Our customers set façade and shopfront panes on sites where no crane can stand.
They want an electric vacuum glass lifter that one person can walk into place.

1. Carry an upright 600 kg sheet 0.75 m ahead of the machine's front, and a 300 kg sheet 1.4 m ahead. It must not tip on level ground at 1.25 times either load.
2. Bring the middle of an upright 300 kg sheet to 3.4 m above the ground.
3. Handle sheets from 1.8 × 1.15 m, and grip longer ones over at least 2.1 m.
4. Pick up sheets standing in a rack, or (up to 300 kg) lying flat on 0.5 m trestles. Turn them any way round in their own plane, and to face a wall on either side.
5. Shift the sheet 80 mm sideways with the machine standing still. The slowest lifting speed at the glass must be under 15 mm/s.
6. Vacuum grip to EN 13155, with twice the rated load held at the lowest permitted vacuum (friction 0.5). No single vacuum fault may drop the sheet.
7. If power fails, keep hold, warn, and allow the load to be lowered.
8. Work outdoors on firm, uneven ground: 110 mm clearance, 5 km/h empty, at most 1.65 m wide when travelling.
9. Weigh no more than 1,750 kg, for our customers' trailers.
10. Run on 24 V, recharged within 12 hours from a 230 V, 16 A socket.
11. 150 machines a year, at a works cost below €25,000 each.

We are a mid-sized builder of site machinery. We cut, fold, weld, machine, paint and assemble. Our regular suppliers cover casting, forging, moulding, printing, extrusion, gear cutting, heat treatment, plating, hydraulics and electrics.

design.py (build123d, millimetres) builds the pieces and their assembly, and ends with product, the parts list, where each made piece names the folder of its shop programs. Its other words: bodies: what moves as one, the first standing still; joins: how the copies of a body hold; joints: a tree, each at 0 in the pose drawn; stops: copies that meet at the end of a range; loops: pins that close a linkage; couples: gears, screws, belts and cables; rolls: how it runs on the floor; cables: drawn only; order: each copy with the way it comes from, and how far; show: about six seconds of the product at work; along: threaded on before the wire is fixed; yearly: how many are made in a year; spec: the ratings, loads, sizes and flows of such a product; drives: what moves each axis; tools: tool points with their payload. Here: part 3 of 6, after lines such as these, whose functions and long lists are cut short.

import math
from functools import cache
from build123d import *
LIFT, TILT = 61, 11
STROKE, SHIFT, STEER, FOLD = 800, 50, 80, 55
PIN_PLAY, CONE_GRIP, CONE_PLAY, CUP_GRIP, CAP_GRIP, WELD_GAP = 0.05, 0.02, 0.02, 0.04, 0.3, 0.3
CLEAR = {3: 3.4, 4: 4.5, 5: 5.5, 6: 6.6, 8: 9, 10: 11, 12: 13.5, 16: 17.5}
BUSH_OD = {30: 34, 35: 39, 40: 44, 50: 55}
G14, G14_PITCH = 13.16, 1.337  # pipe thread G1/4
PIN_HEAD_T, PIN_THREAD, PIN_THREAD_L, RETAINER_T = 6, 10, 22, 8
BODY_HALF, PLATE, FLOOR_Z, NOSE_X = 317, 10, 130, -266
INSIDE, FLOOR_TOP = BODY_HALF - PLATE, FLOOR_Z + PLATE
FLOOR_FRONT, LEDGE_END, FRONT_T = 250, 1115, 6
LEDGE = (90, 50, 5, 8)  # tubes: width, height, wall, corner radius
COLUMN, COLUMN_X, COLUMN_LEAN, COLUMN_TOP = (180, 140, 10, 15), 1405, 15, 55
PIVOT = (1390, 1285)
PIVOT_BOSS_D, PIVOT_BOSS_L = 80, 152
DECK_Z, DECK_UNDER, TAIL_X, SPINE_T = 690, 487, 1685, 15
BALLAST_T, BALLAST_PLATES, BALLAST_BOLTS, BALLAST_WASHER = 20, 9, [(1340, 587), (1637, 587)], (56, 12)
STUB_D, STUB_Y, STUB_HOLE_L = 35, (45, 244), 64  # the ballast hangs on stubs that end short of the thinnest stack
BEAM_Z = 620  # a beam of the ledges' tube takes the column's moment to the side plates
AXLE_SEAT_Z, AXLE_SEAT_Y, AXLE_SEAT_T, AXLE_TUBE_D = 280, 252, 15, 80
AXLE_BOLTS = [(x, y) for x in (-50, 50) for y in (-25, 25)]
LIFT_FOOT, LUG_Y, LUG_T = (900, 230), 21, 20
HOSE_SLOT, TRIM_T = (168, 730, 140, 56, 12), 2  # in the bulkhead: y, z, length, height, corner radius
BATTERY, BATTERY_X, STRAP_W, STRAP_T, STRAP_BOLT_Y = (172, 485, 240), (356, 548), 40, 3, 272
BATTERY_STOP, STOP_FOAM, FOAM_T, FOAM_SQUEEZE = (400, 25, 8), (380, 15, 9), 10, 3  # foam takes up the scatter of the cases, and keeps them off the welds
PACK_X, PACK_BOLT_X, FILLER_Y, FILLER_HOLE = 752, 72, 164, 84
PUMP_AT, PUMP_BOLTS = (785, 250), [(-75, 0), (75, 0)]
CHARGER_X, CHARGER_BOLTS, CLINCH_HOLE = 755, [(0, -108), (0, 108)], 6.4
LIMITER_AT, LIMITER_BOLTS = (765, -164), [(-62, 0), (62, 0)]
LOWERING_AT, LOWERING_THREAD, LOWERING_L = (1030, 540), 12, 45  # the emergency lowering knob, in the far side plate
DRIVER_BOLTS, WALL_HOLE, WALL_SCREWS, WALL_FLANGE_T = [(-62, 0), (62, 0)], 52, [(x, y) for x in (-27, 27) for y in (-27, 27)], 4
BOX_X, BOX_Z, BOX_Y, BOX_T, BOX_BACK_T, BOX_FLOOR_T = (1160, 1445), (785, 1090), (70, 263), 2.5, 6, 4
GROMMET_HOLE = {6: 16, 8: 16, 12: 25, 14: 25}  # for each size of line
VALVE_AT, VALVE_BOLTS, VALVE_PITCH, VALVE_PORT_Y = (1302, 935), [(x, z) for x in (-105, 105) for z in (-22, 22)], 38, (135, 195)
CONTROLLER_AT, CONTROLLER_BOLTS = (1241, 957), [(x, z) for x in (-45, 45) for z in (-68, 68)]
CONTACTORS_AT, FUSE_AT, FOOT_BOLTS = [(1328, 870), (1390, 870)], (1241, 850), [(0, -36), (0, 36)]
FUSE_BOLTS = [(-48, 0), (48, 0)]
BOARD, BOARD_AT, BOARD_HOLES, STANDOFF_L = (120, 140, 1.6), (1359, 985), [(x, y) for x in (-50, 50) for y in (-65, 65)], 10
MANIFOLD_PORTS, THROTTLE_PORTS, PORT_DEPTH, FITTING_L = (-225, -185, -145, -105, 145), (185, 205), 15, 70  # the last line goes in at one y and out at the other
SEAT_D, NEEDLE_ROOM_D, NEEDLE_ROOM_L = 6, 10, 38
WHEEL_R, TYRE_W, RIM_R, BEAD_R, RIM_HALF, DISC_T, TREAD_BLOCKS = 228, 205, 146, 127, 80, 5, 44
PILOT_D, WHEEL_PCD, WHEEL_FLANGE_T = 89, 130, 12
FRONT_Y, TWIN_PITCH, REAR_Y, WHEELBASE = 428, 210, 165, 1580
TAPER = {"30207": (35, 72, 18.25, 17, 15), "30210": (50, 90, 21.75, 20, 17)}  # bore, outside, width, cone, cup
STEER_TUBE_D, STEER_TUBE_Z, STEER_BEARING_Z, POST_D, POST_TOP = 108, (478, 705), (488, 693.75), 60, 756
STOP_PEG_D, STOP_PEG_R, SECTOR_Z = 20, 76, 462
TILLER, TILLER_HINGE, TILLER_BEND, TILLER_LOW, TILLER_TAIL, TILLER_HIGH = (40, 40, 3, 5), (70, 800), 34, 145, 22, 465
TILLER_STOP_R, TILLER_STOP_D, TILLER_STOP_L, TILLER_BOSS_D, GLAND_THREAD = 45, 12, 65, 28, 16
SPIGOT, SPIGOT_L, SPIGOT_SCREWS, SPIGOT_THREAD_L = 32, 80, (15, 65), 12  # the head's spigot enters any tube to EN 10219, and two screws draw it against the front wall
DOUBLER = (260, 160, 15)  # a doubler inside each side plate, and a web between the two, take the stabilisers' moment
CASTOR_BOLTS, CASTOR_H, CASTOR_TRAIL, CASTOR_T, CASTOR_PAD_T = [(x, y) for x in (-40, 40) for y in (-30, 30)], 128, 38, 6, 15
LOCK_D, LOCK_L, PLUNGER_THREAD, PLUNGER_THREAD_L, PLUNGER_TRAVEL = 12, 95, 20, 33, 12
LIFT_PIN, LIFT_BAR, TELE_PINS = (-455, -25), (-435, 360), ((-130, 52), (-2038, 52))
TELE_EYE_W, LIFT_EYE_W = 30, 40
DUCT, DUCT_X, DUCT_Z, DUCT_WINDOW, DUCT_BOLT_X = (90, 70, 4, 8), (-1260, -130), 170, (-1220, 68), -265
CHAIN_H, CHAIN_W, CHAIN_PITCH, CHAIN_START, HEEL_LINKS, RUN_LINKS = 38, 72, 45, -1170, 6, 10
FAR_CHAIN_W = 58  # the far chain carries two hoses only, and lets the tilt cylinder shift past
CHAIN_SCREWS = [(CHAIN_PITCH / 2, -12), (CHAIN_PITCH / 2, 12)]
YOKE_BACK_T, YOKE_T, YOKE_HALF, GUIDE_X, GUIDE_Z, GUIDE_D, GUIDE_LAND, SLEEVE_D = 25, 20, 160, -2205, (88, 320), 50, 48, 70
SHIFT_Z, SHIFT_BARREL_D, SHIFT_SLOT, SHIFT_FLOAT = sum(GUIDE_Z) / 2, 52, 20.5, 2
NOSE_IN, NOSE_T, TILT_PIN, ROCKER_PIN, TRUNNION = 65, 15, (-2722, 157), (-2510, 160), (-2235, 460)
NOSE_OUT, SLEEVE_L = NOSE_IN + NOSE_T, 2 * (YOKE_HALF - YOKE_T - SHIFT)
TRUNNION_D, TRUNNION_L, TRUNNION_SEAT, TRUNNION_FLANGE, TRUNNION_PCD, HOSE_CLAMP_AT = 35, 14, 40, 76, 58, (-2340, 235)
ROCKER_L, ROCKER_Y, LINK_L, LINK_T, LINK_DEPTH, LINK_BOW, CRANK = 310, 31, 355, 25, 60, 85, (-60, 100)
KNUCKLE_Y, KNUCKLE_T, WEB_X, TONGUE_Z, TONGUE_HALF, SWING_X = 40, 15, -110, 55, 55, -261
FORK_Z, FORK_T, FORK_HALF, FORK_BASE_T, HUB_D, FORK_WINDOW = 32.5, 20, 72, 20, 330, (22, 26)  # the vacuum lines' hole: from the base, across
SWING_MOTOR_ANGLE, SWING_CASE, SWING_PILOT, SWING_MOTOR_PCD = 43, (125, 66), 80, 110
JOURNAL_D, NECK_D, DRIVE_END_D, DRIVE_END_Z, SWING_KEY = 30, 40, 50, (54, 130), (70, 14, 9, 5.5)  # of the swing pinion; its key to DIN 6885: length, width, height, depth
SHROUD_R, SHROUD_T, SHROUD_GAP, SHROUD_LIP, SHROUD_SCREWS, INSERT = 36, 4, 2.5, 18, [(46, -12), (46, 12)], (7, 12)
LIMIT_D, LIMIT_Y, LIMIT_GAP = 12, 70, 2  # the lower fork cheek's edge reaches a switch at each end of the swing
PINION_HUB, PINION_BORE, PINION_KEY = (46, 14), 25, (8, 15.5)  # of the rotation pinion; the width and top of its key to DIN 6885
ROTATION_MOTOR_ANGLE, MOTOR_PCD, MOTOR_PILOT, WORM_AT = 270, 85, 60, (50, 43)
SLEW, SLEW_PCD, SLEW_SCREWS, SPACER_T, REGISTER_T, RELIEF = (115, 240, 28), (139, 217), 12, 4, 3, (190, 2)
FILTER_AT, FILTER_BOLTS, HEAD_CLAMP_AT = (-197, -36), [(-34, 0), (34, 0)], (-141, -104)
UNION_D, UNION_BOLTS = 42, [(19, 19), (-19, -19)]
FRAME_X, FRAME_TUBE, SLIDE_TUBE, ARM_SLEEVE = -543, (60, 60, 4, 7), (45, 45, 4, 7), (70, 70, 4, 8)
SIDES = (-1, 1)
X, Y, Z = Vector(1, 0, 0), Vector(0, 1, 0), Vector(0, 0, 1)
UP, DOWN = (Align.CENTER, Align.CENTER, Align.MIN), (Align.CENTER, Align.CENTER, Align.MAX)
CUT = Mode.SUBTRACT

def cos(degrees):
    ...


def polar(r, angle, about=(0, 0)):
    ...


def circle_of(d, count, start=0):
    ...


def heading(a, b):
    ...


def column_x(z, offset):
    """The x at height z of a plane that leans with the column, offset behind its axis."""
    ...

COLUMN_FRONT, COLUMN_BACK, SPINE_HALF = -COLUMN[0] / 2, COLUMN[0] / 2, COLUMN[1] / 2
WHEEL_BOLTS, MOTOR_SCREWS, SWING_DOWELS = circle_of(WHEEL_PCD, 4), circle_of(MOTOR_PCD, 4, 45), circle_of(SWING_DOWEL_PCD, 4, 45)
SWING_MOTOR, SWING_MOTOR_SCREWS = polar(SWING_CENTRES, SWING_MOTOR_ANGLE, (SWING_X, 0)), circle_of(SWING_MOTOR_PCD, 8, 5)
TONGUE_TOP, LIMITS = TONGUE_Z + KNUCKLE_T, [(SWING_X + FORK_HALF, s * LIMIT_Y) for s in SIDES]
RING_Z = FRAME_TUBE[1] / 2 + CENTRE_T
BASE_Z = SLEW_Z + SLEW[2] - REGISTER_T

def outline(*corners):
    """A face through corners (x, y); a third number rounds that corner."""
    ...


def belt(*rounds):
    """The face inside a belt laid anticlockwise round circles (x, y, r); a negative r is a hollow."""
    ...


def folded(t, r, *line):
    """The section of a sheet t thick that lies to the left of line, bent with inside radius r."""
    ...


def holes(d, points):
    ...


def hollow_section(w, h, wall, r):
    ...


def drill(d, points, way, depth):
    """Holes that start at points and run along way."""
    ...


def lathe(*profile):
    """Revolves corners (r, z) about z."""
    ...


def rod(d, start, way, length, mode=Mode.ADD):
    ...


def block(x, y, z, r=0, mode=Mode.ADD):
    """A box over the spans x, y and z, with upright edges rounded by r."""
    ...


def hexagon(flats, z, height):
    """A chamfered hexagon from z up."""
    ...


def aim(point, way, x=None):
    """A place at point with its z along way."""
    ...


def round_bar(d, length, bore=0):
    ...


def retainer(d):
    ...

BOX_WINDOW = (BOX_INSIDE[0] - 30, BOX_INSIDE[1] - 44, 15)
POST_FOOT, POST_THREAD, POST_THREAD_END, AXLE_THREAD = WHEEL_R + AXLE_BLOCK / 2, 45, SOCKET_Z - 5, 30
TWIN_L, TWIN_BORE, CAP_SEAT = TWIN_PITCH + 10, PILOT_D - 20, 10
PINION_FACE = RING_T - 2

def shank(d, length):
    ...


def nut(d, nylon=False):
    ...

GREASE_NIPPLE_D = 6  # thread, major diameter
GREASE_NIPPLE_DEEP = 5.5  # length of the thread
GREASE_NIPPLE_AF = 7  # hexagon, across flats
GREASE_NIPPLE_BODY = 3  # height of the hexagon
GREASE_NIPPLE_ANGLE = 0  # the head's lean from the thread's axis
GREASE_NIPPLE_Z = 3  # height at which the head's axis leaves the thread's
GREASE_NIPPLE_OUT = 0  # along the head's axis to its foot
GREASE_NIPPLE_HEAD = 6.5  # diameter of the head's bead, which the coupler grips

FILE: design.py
def make_grease_nipple_nipple():
    lean = math.radians(GREASE_NIPPLE_ANGLE)
    along = (math.sin(lean), 0, math.cos(lean))
    with BuildPart() as nipple:
        Cylinder(GREASE_NIPPLE_D / 2, GREASE_NIPPLE_DEEP, align=(Align.CENTER, Align.CENTER, Align.MAX))
        chamfer(nipple.edges().group_by(Axis.Z)[0], 0.6)
        with BuildSketch():
            RegularPolygon(GREASE_NIPPLE_AF / 2, 6, major_radius=False, rotation=30)  # a flat faces +x
        extrude(amount=GREASE_NIPPLE_BODY)
        with BuildSketch(Plane(origin=(0, 0, GREASE_NIPPLE_Z), x_dir=(along[2], 0, -along[0]), z_dir=(0, -1, 0))):  # half the head
            f = GREASE_NIPPLE_OUT
            Polygon((0, 0), (3, 0), (3, f), (2.45, f + 1.4), (2.45, f + 2.8), (GREASE_NIPPLE_HEAD / 2, f + 3.8), (GREASE_NIPPLE_HEAD / 2, f + 4.9), (1.6, f + 7.5), (0, f + 7.5), align=None)
        revolve(axis=Axis((0, 0, GREASE_NIPPLE_Z), along))
        with Locations(Plane(origin=(0, 0, GREASE_NIPPLE_Z), x_dir=(along[2], 0, -along[0]), z_dir=along).offset(GREASE_NIPPLE_OUT + 7.5)):
            Cylinder(1, 1, mode=Mode.SUBTRACT)
            with Locations((0, 0, -0.9)):
                Sphere(0.9)  # the ball that closes it
        with Locations((0, 0, -GREASE_NIPPLE_DEEP)):
            Cylinder(1.25, GREASE_NIPPLE_DEEP + GREASE_NIPPLE_Z, align=(Align.CENTER, Align.CENTER, Align.MIN), mode=Mode.SUBTRACT)
    return nipple.part


def make_clinch_nut():
    with BuildPart() as body:
        lathe((2.5, -0.9), (CLINCH_HOLE / 2, -0.9), (CLINCH_HOLE / 2, 0), (4.35, 0), (4.35, 2), (2.5, 2))
    return body.part


def make_insert():
    with BuildPart() as insert:
        Cylinder(INSERT[0] / 2, INSERT[1], align=DOWN)
        Hole(6 / 2)
    return insert.part


def make_cable_gland():
    with BuildPart() as gland:
        lathe((0, -8), (GLAND_THREAD / 2, -8), (GLAND_THREAD / 2, 0), (7.6, 0), (7.6, 5.5), (10.6, 5.5), (10.6, 19), (7.6, 25), (0, 25))
        with BuildSketch():
            RegularPolygon(19 / 2, 6, major_radius=False)
        extrude(amount=3.5)
        Hole(5)
    return gland.part


def grommet(d):
    """A membrane grommet in a wall that stands on z = 0, stretched round a line of diameter d."""
    r, top = GROMMET_HOLE[d] / 2, BOX_FLOOR_T
    with BuildPart() as ring:
        lathe((d / 2, -6), (d / 2 + 1.5, -6), (r - 1, -2.5), (r + 2.5, -2.5), (r + 2.5, 0), (r, 0), (r, top), (r + 1.2, top), (r - 1, top + 3), (r - 2.5, top + 3), (r - 2.5, -1), (d / 2, -3))
    return ring.part


def edge_trim(length, width, r, depth):
    """Self-adhesive angle profile, laid round an opening in a wall whose face is z = 0."""
    with BuildPart() as trim:
        for grow, amount, mode in ((3, TRIM_T, Mode.ADD), (0, -depth, Mode.ADD), (-TRIM_T, depth + TRIM_T, CUT)):
            with BuildSketch():
                Circle(r + grow) if 2 * r == width else RectangleRounded(length + 2 * grow, width + 2 * grow, r + grow)
            extrude(amount=amount, both=mode is CUT, mode=mode)
    return trim.part


def make_slot_trim():
    return edge_trim(*HOSE_SLOT[2:], PLATE)


def make_box_trim():
    return edge_trim(*BOX_WINDOW, BOX_FLOOR_T)


def make_duct_trim():
    return edge_trim(DUCT_WINDOW[1], DUCT_WINDOW[1], DUCT_WINDOW[1] / 2, DUCT[2])


TOOTHED_T = 0.6


def make_toothed_washer():
    """DIN 6797 A, for M5, pressed flat."""
    with BuildPart() as washer:
        add(round_bar(10, TOOTHED_T, 5.3))
        with PolarLocations(5, 8):
            Box(2.4, 1.4, 3 * TOOTHED_T, mode=CUT)
    return washer.part


def make_standoff():
    with BuildPart() as post:
        lathe((0, 0), (2.8, 0), (3.25, 0.44), (3.25, STANDOFF_L - 0.44), (2.8, STANDOFF_L), (0, STANDOFF_L))
        with BuildSketch():
            RegularPolygon(5.5 / 2, 6, major_radius=False, rotation=30)
        extrude(amount=STANDOFF_L, mode=Mode.INTERSECT)
        lathe((0, 0), (1.18, 0), (1.18, -0.75), (1.5, -0.75), (1.5, -5.7), (1.2, -6), (0, -6))
        drill(3, [(0, 0, STANDOFF_L)], -Z, 6)
    return post.part


def make_tube_plug():
    w, h, wall, r = FRAME_TUBE
    with BuildPart() as plug:
        block((-w / 2, w / 2), (-h / 2, h / 2), (0, 5), r)
        fillet(plug.faces().sort_by(Axis.Z)[-1].edges(), 2)
        with BuildSketch():
            hollow_section(w - 2 * wall, h - 2 * wall, 2, r - wall)
        extrude(amount=-17)
    return plug.part


def dust_cap(d, dome):
    with BuildPart() as cap:
        lathe((d / 2, -8), (d / 2, 0), (d / 2 + 3, 0), (d / 2 + 3, 2), (d / 2 - 2, 2), (d / 2 - 5, dome, 1.5), (0, dome), (0, dome - 1.5), (d / 2 - 6.5, dome - 1.5), (d / 2 - 1.5, -8))
    return cap.part


# ======== Wheels, transaxle and castors
def make_tyre():
    half, r = TYRE_W / 2, WHEEL_R
    grooves = [corner for y in (-48, -16, 16, 48) for corner in ((r, y - 3), (r - 6, y - 2), (r - 6, y + 2), (r, y + 3))]
    side = [(BEAD_R, RIM_HALF - 12), (BEAD_R, RIM_HALF), (RIM_R + 1, RIM_HALF), (RIM_R + 22, half + 2, 25), (r - 1, half - 3, 34), (r, 56)]
    with BuildPart() as tyre:
        lathe(*[(c[0], -c[1], *c[2:]) for c in side], *grooves, *side[::-1], (RIM_R + 8, RIM_HALF - 6), (r - 16, half - 14, 20), (r - 16, 14 - half, 20), (RIM_R + 8, 6 - RIM_HALF))
        for s in SIDES:
            with Locations((0, 0, s * 62)):
                with PolarLocations(r + 4, TREAD_BLOCKS, 90 / TREAD_BLOCKS * s):
                    Box(19, 7, 116, mode=CUT)
    return tyre.part


def make_rim():
    t, well = DISC_T / 2, BEAD_R - 17
    outer = [(well, 30), (BEAD_R, 48), (BEAD_R, RIM_HALF), (RIM_R, RIM_HALF), (RIM_R, RIM_HALF + 8)]
    inner = [(RIM_R - 4, RIM_HALF + 8), (RIM_R - 8, RIM_HALF + 3), (BEAD_R - 3, RIM_HALF + 3, 5), (BEAD_R - 3, 49), (well - 3, 31), (well - 3, t, 5), ((PILOT_D + WELD_GAP) / 2, t)]
    with BuildPart() as rim:
        lathe(*outer, *inner, *[(c[0], -c[1], *c[2:]) for c in (outer + inner)[::-1]])
        drill(CLEAR[12], [(*p, -t) for p in WHEEL_BOLTS], Z, DISC_T)
        with BuildSketch():
            for a in range(45, 360, 90):
                SlotArc(Edge.make_three_point_arc(*(polar(92, a + s * 16) for s in (-1, 0, 1))), 14)
        extrude(amount=t, both=True, mode=CUT)
    return rim.part


HALF_SHAFT, MOTOR_AT = (100, 400), (158, 30)  # the span of a half shaft in its tube; the traction motor's x and z from the axle
HALF_SHAFT_D = 50  # it carries the twin wheels overhung


def make_transaxle():
    with BuildPart() as case:
        rod(AXLE_TUBE_D, (0, -HALF_SHAFT[1], 0), Y, 2 * HALF_SHAFT[1])
        with BuildSketch(Plane.XZ.offset(-90)):
            add(belt((0, 0, 92), (*MOTOR_AT, 82)))
        extrude(amount=110)
        rod(156, (MOTOR_AT[0], -20, MOTOR_AT[1]), -Y, 215)  # the motor
        rod(124, (MOTOR_AT[0], -235, MOTOR_AT[1]), -Y, 52)  # its spring-applied brake
        block((MOTOR_AT[0] - 35, MOTOR_AT[0] + 35), (-190, -100), (90, 130), 6)  # the terminal box
        for s in SIDES:
            block((-70, 70), sorted((s * (AXLE_SEAT_Y - 45), s * (AXLE_SEAT_Y + 45))), (0, AXLE_SEAT_Z - WHEEL_R), 8)
            drill(12, [(x, s * AXLE_SEAT_Y + y, AXLE_SEAT_Z - WHEEL_R) for x, y in AXLE_BOLTS], -Z, 26)
            drill(HALF_SHAFT_D + 0.1, [(0, s * HALF_SHAFT[0], 0)], Y * s, HALF_SHAFT[1])
            drill(62.1, [(0, s * (HALF_SHAFT[1] - 50), 0)], Y * s, 20.2)
    return case.part


def make_half_shaft():
    face, r, collar, shaft_r = FRONT_Y - DISC_T / 2, WHEEL_PCD / 2 + 15, HALF_SHAFT[1] - 49.9, HALF_SHAFT_D / 2
    with BuildPart() as shaft:
        lathe((0, HALF_SHAFT[0] + 0.2), (shaft_r, HALF_SHAFT[0] + 0.2), (shaft_r, collar), (31, collar), (31, collar + 20), (shaft_r, collar + 20), (shaft_r, HALF_SHAFT[1] + 0.5), (40, HALF_SHAFT[1] + 0.5), (40, face - 16),
              (r, face - 16), (r, face), (PILOT_D / 2, face), (PILOT_D / 2, face + 8), (0, face + 8))
        drill(12, [(*p, face) for p in WHEEL_BOLTS], -Z, 16)
    return shaft.part


CASTOR_AXLE = (-CASTOR_TRAIL, 0, 50 - CASTOR_H)


def make_castor_plate():
    with BuildPart() as plate:
        block((-50, 50), (-42.5, 42.5), (-CASTOR_T, 0), 7.5)
        lathe((0, -27), (9, -27), (12, -23.2), (8, -23.2), (8, -11.5), (36, -11.5), (34, -CASTOR_T), (0, -CASTOR_T))
        drill(CLEAR[8], [(*p, 0) for p in CASTOR_BOLTS], -Z, CASTOR_T)
    return plate.part


def make_castor_fork():
    x, _, z = CASTOR_AXLE
    with BuildPart() as fork:
        with BuildSketch(Plane.YZ):
            add(folded(CASTOR_T, CASTOR_T, (30, -CASTOR_H), (30, -17), (-30, -17), (-30, -CASTOR_H)))
        extrude(amount=60, both=True)
        with BuildSketch(Plane.XZ):
            add(belt((32, -32, 0), (32, -17, 0), (-36, -17, 0), (x, z, 16)))
        extrude(amount=31, both=True, mode=Mode.INTERSECT)
        lathe((0, -17), (34, -17), (36, -12), (0, -12))
        drill(16.2, [(0, 0, 0)], -Z, 24)
        rod(12, (x, -39, z), Y, 78)
        for s in SIDES:
            with BuildSketch(Plane((x, s * 30, z), X, Y * s)):
                RegularPolygon(9, 6, major_radius=False)
            extrude(amount=7.5)
    return fork.part


def make_castor_wheel():
    half = [(6.1, 23.8), (18, 23.8), (18, 10), (34, 10), (34, 21.5), (40, 21.5), (40, 22.5), (50, 22.5, 5)]
    with BuildPart() as wheel:
        with BuildSketch(Plane.XY.offset(CASTOR_AXLE[2])):
            with Locations((CASTOR_AXLE[0], 0)):
                add(outline(*half, *[(c[0], -c[1], *c[2:]) for c in half[::-1]]))
        revolve(axis=Axis(CASTOR_AXLE, Y))
    return wheel.part


# ======== Tiller head: z = 0 is the top of the stem
def make_tiller_head():
    rows = [(0, 50, 56), (25, 62, 80), (110, 84, 112), (190, 96, 124), (235, 84, 116)]  # height, depth, width
    with BuildPart() as head:
        for z, depth, width in rows:
            with BuildSketch(Plane.XY.offset(z)):
                RectangleRounded(depth, width, 18)
        loft()
        for s in SIDES:  # the grips
            with BuildLine(Plane.YZ) as grip:
                FilletPolyline((s * 15, 36), (s * 175, 96), (s * 175, 207), (s * 15, 207), radius=40)
            with BuildSketch(Plane(grip.line @ 0, z_dir=grip.line % 0)):
                Circle(15)
            sweep(path=grip.line)
        half = SPIGOT / 2
        block((-half, half), (-half, half), (-SPIGOT_L, 0), 5)
        block((half - 2, half), (-7, 7), (-SPIGOT_L, 0), mode=CUT)  # room for the bead of the tube's seam
        drill(8, [(-half, 0, -down) for down in SPIGOT_SCREWS], X, SPIGOT_THREAD_L)
    return head.part


def make_belly_button():
    with BuildPart() as button:
        with BuildSketch(Plane.XZ):
            add(outline((-42, 235), (42, 235), (40, 285, 30), (-38, 295, 30)))
        extrude(amount=52, both=True)
    return button.part


def make_throttle():
    with BuildPart() as wing:
        with BuildSketch(Plane.XZ.offset(52)):
            add(belt((-34, 262, 9), (0, 256, 19), (34, 262, 9)))
        extrude(amount=42)
    return wing.part


# ======== Hydraulic cylinders: a barrel's pin is its origin and the rod points to +x; a rod's pin is its origin
LIFT_CLOSED, LIFT_STROKE, LIFT_GLAND = 850, 630, 797  # closed, it stops the boom clear of the hood
TELE_OPEN = TELE_PINS[0][0] - TELE_PINS[1][0]
TELE_GLAND, TILT_CLOSED, TILT_STROKE, TILT_GLAND, TILT_BACK = TELE_OPEN - STROKE - 40, 113, 355, 55, -400  # closed, the tilt cylinder stops the swing motor clear of the nose
LIFT_PORTS, TELE_PORTS, TILT_PORTS = (115, LIFT_GLAND - 50), (110, 175), [(-45, s * 11, 70) for s in SIDES]
TELE_BORE, TELE_ROD, TELE_WALL = 63, 36, 5
TRUNNION_HALF, CLEVIS_HALF = NOSE_IN - 1.5, ROCKER_Y - 1
TRUNNION_BUSH_L, CLEVIS_BUSH_L = 12, 15  # every eye that swings under load comes with a wrapped bush
GAUGE_PORTS, SENSOR_PLUG = [(x, 58, 0) for x in (95, 130)], (64, 58, 0)  # both sides of the lift piston, in its holding valve; the plug of a cylinder's stroke sensor
LOWERING_VALVE = (180, 52, -8)  # where the pull cable enters the emergency lowering valve, which bypasses the lift's holding valve
BANJO_H, BANJO_REACH, PIPE_D, PIPE_SEAT, LIFT_BANJO_Z, TILT_BANJOS = 18, 36, 12, 12, 95, [(x, 0, 82) for x in (TILT_BACK + 25, -62)]
SHIFT_PORTS, SHIFT_THREAD_L = [(22, s * 15, -YOKE_HALF - SHIFT_FLOAT - 15) for s in SIDES], 26


def eye(bore, outside, width, neck):
    rod(outside, (0, -width / 2, 0), Y, width)
    block(sorted((0, neck)), (-width / 2, width / 2), (-0.4 * outside, 0.4 * outside))
    drill(bore, [(0, -width / 2, 0)], Y, width)


def port(x, way, out):
    rod(24, X * x, way, out)
    drill(12.5, [X * x + way * out], -way, 8)


def chamber(bore, rod_d, start, end, gland):
    drill(bore, [X * start], X, end - start)
    drill(rod_d + 0.1, [X * start], X, gland - start)


def piston_rod(bore, rod_d, length, piston, neck):
    rod(rod_d, -X * neck, -X, length - neck)
    rod(bore - 0.1, -X * length, X, piston)


def make_lift_barrel():
    with BuildPart() as barrel:
        eye(BUSH_OD[40], 76, LIFT_EYE_W, 56)
        rod(95, X * 55, X, LIFT_GLAND - 55)
        port(LIFT_PORTS[0], Z, 62)
        rod(22, X * LIFT_PORTS[1], Z, LIFT_BANJO_Z)
        drill(G14, [(LIFT_PORTS[1], 0, LIFT_BANJO_Z)], -Z, 13)
        (first, out, _), (last, _, _) = GAUGE_PORTS
        block((first - 17, last + 17), (30, out), (-18, 30))  # the holding valve
        rod(8, (last, 48, 22), X, LIFT_PORTS[1] - last)  # its pilot pipe from the rod's side
        block((LIFT_PORTS[1] - 8, LIFT_PORTS[1] + 8), (30, 54), (14, 30))
        rod(12, LOWERING_VALVE, -X, LOWERING_VALVE[0] - last)
        drill(G14, GAUGE_PORTS, -Y, 13)
        rod(14, X * SENSOR_PLUG[0], Y, SENSOR_PLUG[1])
        chamber(80, 45, 70, 70 + 42 + LIFT_STROKE, LIFT_GLAND)
    return barrel.part


def make_lift_rod():
    with BuildPart() as ram:
        eye(BUSH_OD[40], 76, LIFT_EYE_W, -40)
        piston_rod(80, 45, LIFT_CLOSED - 70, 42, 38)
    return ram.part


def make_telescope_barrel():
    with BuildPart() as barrel:
        eye(25 + PIN_PLAY, 50, TELE_EYE_W, 36)
        rod(TELE_BORE + 2 * TELE_WALL, X * 35, X, TELE_GLAND - 35)
        for x in TELE_PORTS:
            port(x, Y, 58)
        port(TELE_GLAND - 85, -Z, 50)
        rod(12, (TELE_PORTS[1], 36, -25), X, TELE_GLAND - 85 - TELE_PORTS[1])  # the pipe to the rod's side
        block((TELE_GLAND - 95, TELE_GLAND - 75), (0, 44), (-42, -17))
        block((TELE_PORTS[1] - 10, TELE_PORTS[1] + 10), (20, 44), (-33, 0))
        rod(14, X * SENSOR_PLUG[0], Y, SENSOR_PLUG[1])
        chamber(TELE_BORE, TELE_ROD, 55, 55 + 45 + STROKE, TELE_GLAND)
    return barrel.part


def make_telescope_rod():
    with BuildPart() as ram:
        eye(25 + PIN_PLAY, 50, TELE_EYE_W, -35)
        piston_rod(TELE_BORE, TELE_ROD, TELE_OPEN - STROKE - 55, 45, 33)
    return ram.part

def make_tilt_barrel():
    x, (rear, _, top) = TILT_PORTS[0][0], TILT_BANJOS[0]
    with BuildPart() as barrel:
        rod(102, X * TILT_BACK, X, TILT_GLAND - TILT_BACK)
        block((-28, 28), (-TRUNNION_HALF, TRUNNION_HALF), (-55, 55), 6)  # the trunnion collar
        for s in SIDES:
            drill(BUSH_OD[TRUNNION_D], [(0, s * NOSE_IN, 0)], Y * -s, TRUNNION_L + 1)
        block((x - 50, x), (-24, 24), (44, top), 3)  # the holding valve
        drill(12.5, TILT_PORTS, -X, 8)
        rod(22, X * rear, Z, top)
        drill(G14, TILT_BANJOS, -Z, 13)
        chamber(90, 40, TILT_BACK + 18, TILT_BACK + 18 + 45 + TILT_STROKE, TILT_GLAND)
    return barrel.part


def make_tilt_pipe():
    """From the holding valve to the piston's side."""
    return round_bar(PIPE_D, math.dist(*TILT_BANJOS) - 2 * (BANJO_REACH - PIPE_SEAT), 9)


def make_banjo():
    """A banjo fitting on a cylinder's port, with its hollow bolt, and its union nut toward +x."""
    with BuildPart() as banjo:
        with BuildSketch(Plane.YZ.offset(BANJO_REACH)):
            with Locations((0, BANJO_H / 2)):
                RegularPolygon(17 / 2, 6, major_radius=False)
        extrude(amount=-14)
        rod(14, Z * BANJO_H / 2, X, BANJO_REACH)
        Cylinder(12, BANJO_H, align=UP)
        hexagon(19, BANJO_H, 7)
        rod(G14, (0, 0, 0), -Z, 11)
        drill(PIPE_D, [(BANJO_REACH, 0, BANJO_H / 2)], -X, PIPE_SEAT)
    return banjo.part


def make_tilt_rod():
    with BuildPart() as ram:
        eye(BUSH_OD[30], 56, 2 * CLEVIS_HALF, -46)
        block((-33, 40), (-LINK_T / 2 - 0.5, LINK_T / 2 + 0.5), (-40, 40), mode=CUT)  # the fork takes the curved link
        piston_rod(90, 40, TILT_CLOSED - TILT_BACK - 18, 45, 44)
    return ram.part


def make_shift_barrel():
    with BuildPart() as barrel:
        lathe((12.55, -NOSE_OUT - 8), (32, -NOSE_OUT - 8), (32, -NOSE_OUT), (SHIFT_BARREL_D / 2, -NOSE_OUT), (SHIFT_BARREL_D / 2, NOSE_OUT + 9), (12.55, NOSE_OUT + 9),
              (12.55, SHIFT + 12), (20, SHIFT + 12), (20, -SHIFT - 12), (12.55, -SHIFT - 12))
    return barrel.part


def make_shift_rod():
    """Its nut clamps it to the far ear; it floats in the near one."""
    shoulder, near, groove = YOKE_HALF - YOKE_T, -YOKE_HALF - SHIFT_FLOAT, YOKE_T + 2 * SHIFT_FLOAT
    with BuildPart() as ram:
        lathe((0, near), (10, near), (10, near + groove), (12.5, near + groove), (12.5, -12), (19.95, -12), (19.95, 12), (12.5, 12),
              (12.5, shoulder), (10, shoulder), (10, YOKE_HALF + SHIFT_THREAD_L), (0, YOKE_HALF + SHIFT_THREAD_L))
        block((-22, 22), (-30, 30), (near - 30, near), 4)  # the oil goes in through the rod
        drill(G14, SHIFT_PORTS, -X, 13)
    return ram.part


def make_hose_end():
    """G1/4 adaptor with the swivel nut and ferrule of a hose."""
    with BuildPart() as end:
        lathe((3, -10), (G14 / 2, -10), (G14 / 2, 0), (7, 0), (7, 34), (9.5, 36), (9.5, FITTING_L), (6.2, FITTING_L), (6.2, 40), (3, 40))
        hexagon(19, 0, 9)
        hexagon(19, 14, 16)
        drill(6, [(0, 0, 0)], Z, 40)
    return end.part


def make_needle_valve():
    with BuildPart() as valve:
        lathe((0, -NEEDLE_ROOM_L - 5), (3.5, 3 - NEEDLE_ROOM_L), (3.5, -11), (G14 / 2, -11), (G14 / 2, 0), (8, 0), (8, 30), (5, 30), (5, 48), (17, 48, 3), (17, 72, 5), (0, 72))
        hexagon(19, 0, 12)
    return valve.part


def make_lowering_knob():
    """The end of a pull cable; its spring draws it back."""
    with BuildPart() as knob:
        lathe((0, -LOWERING_L), (4, -LOWERING_L), (4, -PLATE - 4), (LOWERING_THREAD / 2, -PLATE - 2), (LOWERING_THREAD / 2, 0), (4, 0), (4, 20), (16, 20, 3), (16, 32, 5), (0, 32))
        hexagon(17, 0, 6)
    return knob.part


def feet(d, points, length, width, t, r=4):
    """The mounting plate of a bought unit, with its screw holes."""
    block((-length / 2, length / 2), (-width / 2, width / 2), (0, t), r)
    drill(CLEAR[d], [(*p, 0) for p in points], Z, t)


def make_power_pack():
    with BuildPart() as pack:
        feet(10, [(s * PACK_BOLT_X, 0) for s in SIDES], 172, 90, 6)
        block((-55, 55), (-45, 45), (6, 175), 4)  # the valve block, with the pump behind it in the tank
        block((-84, 84), (46, 296), (12, 250), 22)
        rod(110, (0, 40, 105), Y, 10)
        rod(44, (0, FILLER_Y, 250), Z, 20)  # filler and breather
        rod(128, (0, -45, 105), -Y, 195)
        rod(40, (0, -130, 160), Z, 50)  # the start solenoid
    return pack.part


def make_valve_bank():
    with BuildPart() as bank:
        feet(6, VALVE_BOLTS, 226, 64, 10)
        block((-96, 96), (-35, 35), (0, 145), 3)
        for k in range(1, 5):
            for z in (50, 110):
                rod(36, ((k - 2) * VALVE_PITCH, 35, z), Y, 55)  # the coils
        rod(36, (-2 * VALVE_PITCH, 35, 50), Y, 65)  # the coil of the inlet's proportional flow regulator
        block((-2 * VALVE_PITCH - 16, -2 * VALVE_PITCH + 16), (55, 90), (60, 94), 3)  # its plug-in amplifier
    return bank.part


# ======== Electrics and vacuum
BATTERY_POSTS, POST_H = {"minus": (58, -195), "plus": (58, 195)}, 12
LIMITER_PLUGS = [(x, y, 50) for x in (34, 0, -34) for y in (18, -18)]  # keyed M12 sockets


def make_battery():
    w, l, h = BATTERY
    with BuildPart() as case:
        block((-w / 2, w / 2), (-l / 2, l / 2), (0, h), 8)
        fillet(case.faces().sort_by(Axis.Z)[-1].edges(), 4)
        rod(34, (*BATTERY_POSTS["plus"], h), Z, 3)  # the collar that marks plus
        for p in BATTERY_POSTS.values():
            rod(20, (*p, h), Z, POST_H)
            drill(8, [(*p, h)], Z, POST_H)
    return case.part


def make_terminal_fuse():
    with BuildPart() as body:
        block((-14, 14), (-90, 11), (0, 3), 4)
        block((-14, 14), (-90, -18), (3, 28), 4)
        drill(CLEAR[8], [(0, 0, 0)], Z, 3)
    return body.part


def make_earth_lug():
    with BuildPart() as lug:
        with BuildSketch():
            add(belt((0, 0, 5), (0, 16, 2.5)))
            holes(5.3, [(0, 0)])
        extrude(amount=1)
        rod(4, (0, 9, 2), Y, 10)
    return lug.part


def wall_unit(depth):
    """The flange and closed body of a unit that is let into the side plate from outside."""
    feet(5, WALL_SCREWS, 68, 68, WALL_FLANGE_T, 7)
    rod(WALL_HOLE - 2, (0, 0, 0), -Z, depth)


def make_mains_inlet():
    with BuildPart() as inlet:
        wall_unit(55)
        lathe((0, WALL_FLANGE_T), (24, WALL_FLANGE_T), (24, 16), (28, 16), (28, 30, 3), (0, 30))  # its screwed cap
        rod(18, (0, 0, -55), -Z, 14)  # the gland of its back box
    return inlet.part


def make_isolator():
    with BuildPart() as switch:
        wall_unit(45)
        rod(44, (0, 0, WALL_FLANGE_T), Z, 10)
        block((-6, 6), (-22, 22), (WALL_FLANGE_T + 10, 34), 4)
        for s in SIDES:
            rod(10, (s * 13, 0, -45), -Z, 16)
    return switch.part


def finned(length, width, height, t):
    block((-length / 2, length / 2), (-width / 2, width / 2), (t, height), 5)
    with Locations((0, 0, height)):
        with GridLocations(12, 1, int(length / 12) - 1, 1):
            Box(6, width, 20, mode=CUT)


def make_charger():
    with BuildPart() as case:
        feet(5, CHARGER_BOLTS, 110, 232, 3)
        finned(110, 196, 72, 3)
    return case.part


def make_controller():
    with BuildPart() as case:
        feet(5, CONTROLLER_BOLTS, 108, 152, 7)
        finned(104, 118, 66, 7)
    return case.part


def make_head_driver():
    with BuildPart() as case:
        feet(5, DRIVER_BOLTS, 138, 90, 3)
        finned(108, 90, 42, 3)
    return case.part


def make_moment_limiter():
    with BuildPart() as case:
        feet(5, LIMITER_BOLTS, 138, 80, 3)
        block((-54, 54), (-40, 40), (3, 38), 5)
        for point in LIMITER_PLUGS:
            rod(14, point, -Z, 14)
    return case.part


def make_contactor():
    with BuildPart() as body:
        feet(5, FOOT_BOLTS, 54, 86, 3)
        rod(50, (0, 0, 3), Z, 48)
        block((-26, 26), (-22, 22), (51, 80), 4)
        for s in SIDES:
            rod(20, (s * 14, 0, 80), Z, 16)  # a stud in its boot
    return body.part


def make_fuse_holder():
    with BuildPart() as body:
        feet(5, FUSE_BOLTS, 108, 54, 7)
        block((-40, 40), (-26, 26), (7, 36), 5)
    return body.part


def panel_device(*head):
    """A 22 mm panel device: head gives the corners (r, z) in front of the panel."""
    with BuildPart() as device:
        lathe((0, -16), (11, -16), (11, 0), *head)
    return device.part


def make_joystick():
    return panel_device((21, 0), (21, 7), (17, 10), (18, 15), (12, 22), (13, 26), (5, 38), (4.5, 66), (8, 72, 3), (8, 90, 6), (0, 90))


def make_stop_button():
    return panel_device((14.75, 0), (14.75, 11), (9, 11), (9, 20), (20, 24), (20, 39, 9), (0, 39))


def make_push_button():
    return panel_device((14.75, 0), (14.75, 11), (11.5, 11), (11.5, 9), (0, 9))


def make_release_button():
    """The button lies deep in a collar, where only a fingertip reaches it."""
    return panel_device((17, 0), (17, 22), (13.5, 22), (13.5, 9), (0, 9))


def make_signal():
    return panel_device((14.75, 0), (14.75, 4), (11.5, 4), (11.5, 8, 3), (0, 8))


def make_pressure_sensor():
    with BuildPart() as sensor:
        lathe((0, -11), (G14 / 2, -11), (G14 / 2, 0), (9, 0), (9, 44, 2), (0, 44))
        hexagon(19, 0, 12)
    return sensor.part


LIMIT_IN = TONGUE_TOP - FORK_Z - FORK_T - LIMIT_GAP


def make_limit_switch():
    """With its lock nut."""
    with BuildPart() as switch:
        lathe(*shank(LIMIT_D, LIMIT_IN), (LIMIT_D / 2, 20), (0, 20))
        hexagon(17, 0, 4)
    return switch.part


def make_key_switch():
    with BuildPart() as switch:
        add(panel_device((15, 0), (15, 9), (9.5, 9), (9.5, 12), (0, 12)))
        block((-11, 11), (-1.2, 1.2), (12, 42))
    return switch.part


def make_contact_block():
    """The base that screws onto a panel device from behind, with its contacts."""
    with BuildPart() as base:
        lathe((0, 0), (14.5, 0), (14.5, 16), (0, 16))
        block((-15, 15), (-19, 19), (16, 44), 2)
        drill(22, [(0, 0, 0)], Z, 15)
    return base.part


def make_vacuum_gauge():
    with BuildPart() as gauge:
        lathe((0, -13), (G14 / 2, -13), (G14 / 2, 0), (8, 0), (8, 8), (24.5, 8, 2), (24.5, 35.5), (22, 35.5), (22, 33), (0, 33))
    return gauge.part


def hex_nut(flats, height, d):
    with BuildPart() as body:
        hexagon(flats, 0, height)
        Hole(d / 2)
    return body.part


def make_vacuum_pump():
    with BuildPart() as pump:
        feet(5, PUMP_BOLTS, 170, 76, 3)
        rod(64, (-62, 0, 34), X, 84)
        block((14, 64), (-34, 34), (3, 72), 5)
        block((8, 68), (-32, 32), (72, 104), 10)  # the diaphragm head
    return pump.part


def make_grip_valve():
    with BuildPart() as valve:
        lathe((0, -11), (G14 / 2, -11), (G14 / 2, 0), (10, 0), (10, 12), (0, 12))
        block((-26, 26), (-26, 26), (12, 48), 3)
        block((-15, 15), (-25, 25), (48, 84), 12)  # the coils for grip and release
        for s in SIDES:  # the vacuum switches of the tank's side and the cups' side
            rod(22, (s * 13, 26, 30), Y, 22)
        drill(8, [(0, 0, -11)], Z, 40)
    return valve.part


def make_vacuum_filter():
    with BuildPart() as body:
        feet(6, FILTER_BOLTS, 84, 30, 4)
        block((-25, 25), (-16, 16), (4, 34), 3)
        for s in SIDES:
            rod(24, (s * 12.5, 0, 34), Z, 58)
    return body.part


CLAMP_LINES = [(-26, 8.2), (-13, 8.2), (13, 12.2)]


def make_hose_clamp():
    with BuildPart() as clamp:
        block((-14, 14), (-36, 24), (0, 24), 3)
        drill(CLEAR[6], [(0, 0, 0)], Z, 24)
        for y, d in CLAMP_LINES:
            drill(d, [(-14, y, 12)], X, 28)
    return clamp.part


def make_union_body():
    with BuildPart() as body:
        lathe((0, 26), (18, 26), (18, 6), (32, 6), (32, 0), (UNION_D / 2, 0), (UNION_D / 2, -55), (12.05, -55), (12.05, -45), (16.05, -45), (16.05, -20), (0, -20))
        drill(CLEAR[5], [(*p, 0) for p in UNION_BOLTS], Z, 6)
    return body.part


def make_union_spindle():
    top = BASE_Z + FORK_BASE_T
    with BuildPart() as spindle:
        lathe((0, 0), (13, 0), (13, 20), (AXLE_THREAD / 2, 20), (AXLE_THREAD / 2, RING_Z), (20, RING_Z), (20, top - 55.1), (12, top - 55.1), (12, top - 44.9), (16, top - 44.9), (16, top - 20.1), (0, top - 20.1))
    return spindle.part


def make_cup_valve():
    with BuildPart() as valve:
        lathe((4, -9), (G14 / 2, -9), (G14 / 2, 0), (8, 0), (8, 44), (4.05, 44), (4.05, 30), (4, 30))
        hexagon(20, 0, 30)
        drill(8, [(0, 0, 0)], Z, 30)
    return valve.part


def make_valve_handle():
    with BuildPart() as handle:
        rod(9, (0, 10, 15), Y, 12)
        block((-4, 4), (20, 28), (0, 30), 2)
    return handle.part


def make_plunger_body():
    with BuildPart() as body:
        lathe(*shank(PLUNGER_THREAD, PLUNGER_THREAD_L), (PLUNGER_THREAD / 2, 0), (0, 0))
        hexagon(22, 0, 10)
        Hole(LOCK_D / 2 + 0.03)
    return body.part


def make_plunger_pin():
    r, tip = LOCK_D / 2, -PLUNGER_THREAD_L - PLUNGER_TRAVEL
    with BuildPart() as pin:
        lathe((0, tip), (r - 1, tip), (r, tip + 1), (r, 10), (10.2, 10), (10.2, 22, 8), (16.5, 29, 4), (16.5, 35, 6), (8, 42.3, 10), (0, 42.3))
    return pin.part


# ======== Gear motors: the flange is z = 0, the output points to -z
OUTPUT_D, OUTPUT_Z, MOTOR_Z = 66, (1 - KNUCKLE_T, 68), (126, 250)


def motor_nose(pilot, length, journal, top):
    """The bearing nose, and the room for the output with its collar."""
    rod(pilot - PIN_PLAY, (0, 0, 0), -Z, length)
    drill(journal + 0.1, [(0, 0, -length)], Z, length + top)
    drill(journal + 10.1, [(0, 0, 10)], Z, 20.2)


def make_swing_gearbox():
    d, height = SWING_CASE
    with BuildPart() as case:
        lathe((0, 0), (d / 2, 0), (d / 2, height), (45, height), (45, MOTOR_Z[0], 3), (0, MOTOR_Z[0]))
        drill(CLEAR[8], [(*p, 0) for p in SWING_MOTOR_SCREWS], Z, height)
        motor_nose(SWING_PILOT, -OUTPUT_Z[0], OUTPUT_D, OUTPUT_Z[1] + 0.2)
    return case.part


def make_swing_motor():
    with BuildPart() as case:
        lathe((0, MOTOR_Z[0]), (40, MOTOR_Z[0]), (40, MOTOR_Z[1], 6), (0, MOTOR_Z[1]))
    return case.part


def make_swing_shaft():
    """The gearbox's hollow output."""
    r, depth, (_, key, height, sunk) = OUTPUT_D / 2, DRIVE_END_Z[1] - TONGUE_TOP + 0.3, SWING_KEY
    with BuildPart() as shaft:
        lathe((DRIVE_END_D / 2, OUTPUT_Z[0]), (r, OUTPUT_Z[0]), (r, 10.1), (r + 5, 10.1), (r + 5, 30.1), (r, 30.1), (r, OUTPUT_Z[1]), (0, OUTPUT_Z[1]), (0, depth), (DRIVE_END_D / 2, depth))
        block((0, DRIVE_END_D / 2 + height - sunk + 0.3), (-key / 2, key / 2), (OUTPUT_Z[0], depth), mode=CUT)
    return shaft.part


def make_rotation_gearbox():
    x, z = WORM_AT
    with BuildPart() as case:
        block((-50, x + 30), (-50, 50), (0, 2 * z), 16)
        rod(62, (x, -50, z), -Y, 12)
        drill(8, [(*p, 0) for p in MOTOR_SCREWS], Z, 14)
        motor_nose(MOTOR_PILOT, 32, PINION_BORE, 16)
    return case.part


def make_rotation_motor():
    with BuildPart() as case:
        rod(72, (WORM_AT[0], -62, WORM_AT[1]), -Y, 105)
        fillet(case.edges().sort_by(Axis.Y)[0], 6)
    return case.part


def make_rotation_shaft():
    r, length, (key, key_top) = PINION_BORE / 2 - 0.01, BASE_Z + FORK_BASE_T - RING_Z - 1, PINION_KEY
    with BuildPart() as shaft:
        lathe((0, -length), (r - 1, -length), (r, 1 - length), (r, 10.1), (r + 5, 10.1), (r + 5, 30.1), (0, 30.1))
        block((r - 3, key_top), (0.01 - key / 2, key / 2 - 0.01), (2 - length, PINION_FACE + PINION_HUB[1] - length))
    return shaft.part


def make_slew_outer_ring():
    bore, outside, width = SLEW
    pitch = sum(SLEW_PCD) / 4
    with BuildPart() as ring:
        lathe((pitch + 0.25, 0), (outside / 2, 0), (outside / 2, width), (pitch + 0.25, width), (pitch + 0.25, 22), (pitch + 8.2, 14), (pitch + 0.25, 6))
        drill(CLEAR[8], [(*p, 0) for p in circle_of(SLEW_PCD[1], SLEW_SCREWS)], Z, width)
        drill(14, [(*p, 0) for p in circle_of(SLEW_PCD[1], SLEW_SCREWS)], Z, 8.6)
    return ring.part


def make_slew_inner_ring():
    bore, _, width = SLEW
    pitch = sum(SLEW_PCD) / 4
    with BuildPart() as ring:
        lathe((bore / 2, 0), (pitch - 0.25, 0), (pitch - 0.25, 5.6), (pitch + 8.1, 14), (pitch - 0.25, 22.4), (pitch - 0.25, width), (bore / 2, width))
        drill(8, [(*p, 0) for p in circle_of(SLEW_PCD[0], SLEW_SCREWS)], Z, width)
    return ring.part


@cache
def make_chain_link(width=CHAIN_W):
    """A link of a cable chain, between its eye at x = 0 and its pin."""
    r, half, middle = CHAIN_H / 2, width / 2, CHAIN_PITCH / 2
    with BuildPart() as link:
        for s in SIDES:
            with BuildSketch(Plane.XZ.offset(s * half)):
                add(belt((middle + 3, -r, 0), (middle + 3, r, 0), (0, 0, r)))
                holes(11.2, [(0, 0)])
            extrude(amount=-s * 2.4)
            with BuildSketch(Plane.XZ.offset(s * (half - 2.6))):
                add(belt((middle - 3, r, 0), (middle - 3, -r, 0), (CHAIN_PITCH, 0, r)))
            extrude(amount=-s * 2.4)
            rod(11, (CHAIN_PITCH, s * half, 0), -Y * s, 3)
            block((middle - 3, middle + 3), sorted((s * half, s * (half - 5))), (-r, r))
            block((middle - 8, middle + 8), (5 - half, half - 5), sorted((s * r, s * (r - 3))))
        drill(CLEAR[4], [(*p, -r) for p in CHAIN_SCREWS], Z, CHAIN_H)
    return link.part


def make_far_chain_link():
    return make_chain_link(FAR_CHAIN_W)


def link_place(start, end):
    return Pos(start[0], 0, start[1]) * Rot(0, -heading(start, end), 0)


def chain_length(pins, width=CHAIN_W):
    """Links that the stroke never bends, as one piece."""
    with BuildPart() as chain:
        with Locations(*[link_place(*pins[:2]).inverse() * link_place(a, b) for a, b in zip(pins, pins[1:])]):
            add(make_chain_link(width))
        with Locations(*[link_place(*pins[:2]).inverse() * aim((x, s * (width / 2 - 2.5), z), Y) for x, z in pins[1:-1] for s in SIDES]):
            Cylinder(6, 1)
    return chain.part


# ======== Where each copy sits, what it moves with, how it is joined and when it goes in
AT, BODIES, JOINS = {}, {"chassis": []}, []
OUTWARD = "from the side that it is on"


def at(point, y=0):
    """A point (x, z) of a side view, y off the middle."""
    return Vector(point[0], y, point[1])


def upright(y):
    """For a plate sketched in x and z: its back lies at y, its thickness toward -y."""
    return Pos(0, y, 0) * Rot(90, 0, 0)


def both(y, t):
    return [upright(-y), upright(y + t)]


def pointing(start, end):
    """At the point start of a side view, with x toward end and z upward."""
    along = (at(end) - at(start)).normalized()
    return aim(at(start), along.cross(Y) * math.copysign(1, along.X), along)


def spot(frame, *point):
    return (frame * Pos(*point)).position


def facing(frame, way=Z):
    return spot(frame, way) - frame.position


def join(kind, these, those):
    count = max(len(these), len(those))
    JOINS.extend([these[k * len(these) // count], those[k * len(those) // count], kind] for k in range(count))


def copies(name, piece):
    return [place * piece for place in AT[name]]


class Build:
    """A sub-assembly: its own frame, the body that it moves with, and the steps that put it together."""

    def __init__(self, name, body, frame=Location()):
        self.name, self.body, self.frame, self.steps = name, body, frame, []

    def place(self, piece, places, body=None):
        first = len(AT.setdefault(piece, []))
        AT[piece] += [self.frame * place for place in places]
        names = [f"{piece}-{first + k + 1}" for k in range(len(places))]
        BODIES.setdefault(body or self.body, []).extend(names)
        return names

    def bring(self, names, way, travel):
        """way: where they come from, or a list of moves from their place outward."""
        move = {"path": [facing(self.frame, leg) for leg in way]} if isinstance(way, list) else {"from": facing(self.frame, way), "travel": travel}
        self.steps.append({"put": names, **(move if self.steps else {})})

    def put(self, piece, places, way=None, travel=40, body=None, **joins):
        """Copies that come along their own z unless a way is given; joins: weld, press, snap or glue, and to what."""
        names, batches = self.place(piece, places, body), {}
        for name, place in zip(names, places):
            own = facing(place) if way is None else Y * math.copysign(1, place.position.Y) if way is OUTWARD else way
            batches.setdefault(str(own), (own, []))[1].append(name)
        for own, batch in batches.values():
            self.bring(batch, own, travel)
        for kind, others in joins.items():
            for those in others if isinstance(others, tuple) else [others]:
                join(kind, names, those)
        return names

    def unit(self, parts, way, travel):
        """The parts (piece, place, body) of a bought unit, which go in together."""
        names = [name for piece, place, body in parts for name in self.place(piece, [place], body)]
        self.bring(names, way, travel)
        return names

    def take(self, other, way, travel):
        self.steps.append({"group": other.name, "steps": other.steps})
        self.bring(["@" + other.name], way, travel)

    def screws(self, kind, d, length, places, body=None):
        """Screws that have no lock nut are set with thread locker."""
        return self.put(f"{kind} M{d}x{length}", places, travel=length + 2, body=body)

    def bolted(self, d, length, grip, places, nut="Lock nut"):
        bolts = self.screws("Bolt", d, length, places)
        return bolts, self.put(f"{nut} M{d}", [place * aim((0, 0, -grip), -Z) for place in places], travel=length - grip + 2)

    def retain(self, piece, place, body=None):
        self.put(piece, [place], body=body)
        self.screws("Sunk screw", PIN_THREAD, 25, [place * Pos(0, 0, RETAINER_T)], body)

    def pinned(self, piece, middle, length, retainer, way=Y, body=None, then=None):
        names = self.put(piece, [aim(middle + way * length / 2, way)], [way * (length + 20), then] if then else way, length + 5, body)
        self.retain(retainer, aim(middle - way * length / 2, -way), body)
        return names

    def bushed(self, d, length, middle, span, seat, way=Y):
        """A bush pressed into each end of a seat that is span long."""
        return self.put(f"Bush {d}x{length}", [aim(middle + way * s * (span / 2 - length), way * s) for s in SIDES], travel=length + 2, press=seat)

    def taper(self, name, cone_back, way, cup_body, cone_body):
        """A taper roller bearing, with the back of its cone toward way."""
        place = aim(cone_back - way * TAPER[name][2], way)
        return self.unit([(f"Cup {name}", place, cup_body), (f"Cone {name}", place, cone_body)], way, 60)


def on(place, points, z=0):
    return [place * Pos(x, y, z) for x, y in points]


BOOM = Pos(at(PIVOT)) * Rot(0, LIFT, 0)
HEAD = BOOM * Pos(at(TILT_PIN)) * Rot(0, TILT, 0)
FRAME = HEAD * aim((FRAME_X, 0, 0), X, Y)
STEERING = Pos(WHEELBASE, 0, 0)
TILLER_KNEE = STEERING * Pos(at(TILLER_HINGE)) * Rot(0, TILLER_BEND, 0)
SIDE_NAMES = {-1: "left", 1: "right"}

# ---- Chassis weldment, MIG fillets
machine = Build("machine", "chassis")
column_place = Pos(COLUMN_X, 0, PIVOT[1]) * Rot(0, COLUMN_LEAN, 0)
floor = machine.put("Floor", [Pos(0, 0, FLOOR_Z)])
column = machine.put("Column", [column_place], Z, weld=floor)
machine.put("Column cap", [column_place * Pos(0, 0, COLUMN_TOP)], weld=column)
pivot_boss = machine.put("Pivot boss", [aim(at(PIVOT, -PIVOT_BOSS_L / 2), Y)], travel=160, weld=column)
ledges = machine.put("Ledge", [aim((LEDGE_END - LEDGE[0] / 2, s * SPINE_HALF, FLOOR_TOP + LEDGE[1] / 2), Y * s) for s in SIDES], Z, weld=(floor, column))
BULKHEAD = aim((column_x(FLOOR_TOP, COLUMN_FRONT), 0, FLOOR_TOP), facing(column_place, -X), -Y)
bulkhead = machine.put("Bulkhead", [BULKHEAD], -X, weld=(floor, column))
machine.put("Lift lug", both(LUG_Y, LUG_T), -X, weld=(floor, bulkhead))
cross_beam = machine.put("Cross beam", [BULKHEAD * aim((-INSIDE, (BEAM_Z - FLOOR_TOP) / cos(COLUMN_LEAN), PLATE + LEDGE[0] / 2), X, Z)], -X, weld=bulkhead)
BATTERY_STOPS_X = [BATTERY_X[0] + (k - 0.5) * (BATTERY_X[1] - BATTERY_X[0]) for k in range(3)]
battery_stops = machine.put("Battery stop", [aim((x - BATTERY_STOP[2] / 2, 0, FLOOR_TOP + BATTERY_STOP[1] / 2), X) for x in BATTERY_STOPS_X[::2]], Z, weld=floor)
sides = [machine.put(piece, [place], OUTWARD, weld=(floor, bulkhead, cross_beam, [ledge]))[0] for piece, place, ledge in zip(("Side plate", "Inlet side plate"), both(INSIDE, PLATE), ledges)]
doublers = machine.put("Stabiliser doubler", both(INSIDE - DOUBLER[2], DOUBLER[2]), Z, 600, weld=(floor, sides))
battery_stops[1:1] = machine.put("Cross web", [aim((BATTERY_STOPS_X[1] - BATTERY_STOP[2] / 2, 0, FLOOR_TOP + DOUBLER[1] / 2), X)], Z, 600, weld=(floor, doublers))
machine.put("Front plate", [aim((NOSE_X, 0, FLOOR_Z), X)], -X, weld=sides)
axle_seats = machine.put("Axle seat", [Pos(0, s * AXLE_SEAT_Y, AXLE_SEAT_Z) for s in SIDES], -Z, 200, weld=sides)
machine.put("Axle gusset", [aim((s * PLATE / 2, s * INSIDE, AXLE_SEAT_Z + AXLE_SEAT_T), -X * s, -Y * s) for s in SIDES], Z, 400, weld=(sides, axle_seats))
spine_bottom = machine.put("Spine bottom", [Pos(0, 0, DECK_UNDER)], X, weld=column)
machine.put("Stop peg", [STEERING * Pos(-STOP_PEG_R, 0, SECTOR_Z)], -Z, weld=spine_bottom)
spine_sides = machine.put("Spine side", both(SPINE_HALF - SPINE_T, SPINE_T), OUTWARD, weld=(column, spine_bottom))
machine.put("Ballast stub", [aim(at(point, s * STUB_Y[0]), Y * s) for s in SIDES for point in BALLAST_BOLTS], weld=spine_sides)
spine_top = machine.put("Spine top", [Pos(0, 0, DECK_Z - PLATE)], X, weld=(column, spine_sides))
steering_tube = machine.put("Steering tube", [STEERING], travel=230, weld=(spine_bottom, spine_top))
machine.put("Spine end", [aim((TAIL_X - PLATE, 0, (DECK_Z + DECK_UNDER) / 2), X)], weld=(spine_sides, spine_top, spine_bottom))
machine.bushed(40, 40, at(PIVOT), PIVOT_BOSS_L, pivot_boss)
slots = [BULKHEAD * Pos(s * HOSE_SLOT[0], (HOSE_SLOT[1] - FLOOR_TOP) / cos(COLUMN_LEAN), PLATE) for s in SIDES]
machine.put("Slot trim", slots, travel=15, glue=bulkhead)


# ---- Front axle and wheels
def wheel(build, place, body):
    return build.unit([("Rim", place, body), ("Tyre", place, body)], facing(place), 250)


half_shafts = {s: aim((0, 0, WHEEL_R), Y * s) for s in SIDES}
machine.unit([("Transaxle", Pos(0, 0, WHEEL_R), None), *[("Half shaft", half_shafts[s], f"{SIDE_NAMES[s]} drive wheel") for s in SIDES]], -Z, 250)
machine.screws("Bolt", 12, 35, [place for s in SIDES for place in on(Pos(0, s * AXLE_SEAT_Y, AXLE_SEAT_Z), AXLE_BOLTS, AXLE_SEAT_T)])
for s, shaft in half_shafts.items():
    body, inner, outer = f"{SIDE_NAMES[s]} drive wheel", shaft * Pos(0, 0, FRONT_Y), shaft * Pos(0, 0, FRONT_Y + TWIN_PITCH) * Rot(0, 0, 45)
    wheel(machine, inner, body)
    adaptor = Build(f"{SIDE_NAMES[s]} twin adaptor", body)
    twin_tube = adaptor.put("Twin tube", [inner * Pos(0, 0, WHEEL_FLANGE_T / 2)])
    adaptor.put("Twin inner flange", [inner * Pos(0, 0, DISC_T / 2)], -Y * s, weld=twin_tube)
    adaptor.put("Twin outer flange", [outer * Pos(0, 0, -DISC_T / 2 - WHEEL_FLANGE_T)], weld=twin_tube)
    machine.take(adaptor, Y * s, 150)
    machine.screws("Bolt", 12, 35, on(inner, WHEEL_BOLTS, DISC_T / 2 + WHEEL_FLANGE_T), body)
    wheel(machine, outer, body)
    machine.screws("Bolt", 12, 20, on(outer, WHEEL_BOLTS, DISC_T / 2), body)
    machine.put("Hub cap", [inner * Pos(0, 0, WHEEL_FLANGE_T / 2 + TWIN_L)], body=body, press=twin_tube)

# ---- Steering post and rear wheels
post = Build("steering post", "steering", STEERING)
axle_block = post.put("Axle block", [aim((0, 0, WHEEL_R), Y)])
post.put("Rear axle", [aim((0, 0, WHEEL_R), Y)], travel=300, weld=axle_block)
steering_post = post.put("Steering post", [Location()], weld=axle_block)
post.put("Steering sector", [Pos(0, 0, SECTOR_Z)], travel=320, weld=steering_post)
post.put("Post seal", [Pos(0, 0, STEER_TUBE_Z[0])], travel=300, body="chassis", press=steering_tube)
lower_cup, lower_cone = post.taper("30210", Z * STEER_BEARING_Z[0], -Z, "chassis", None)
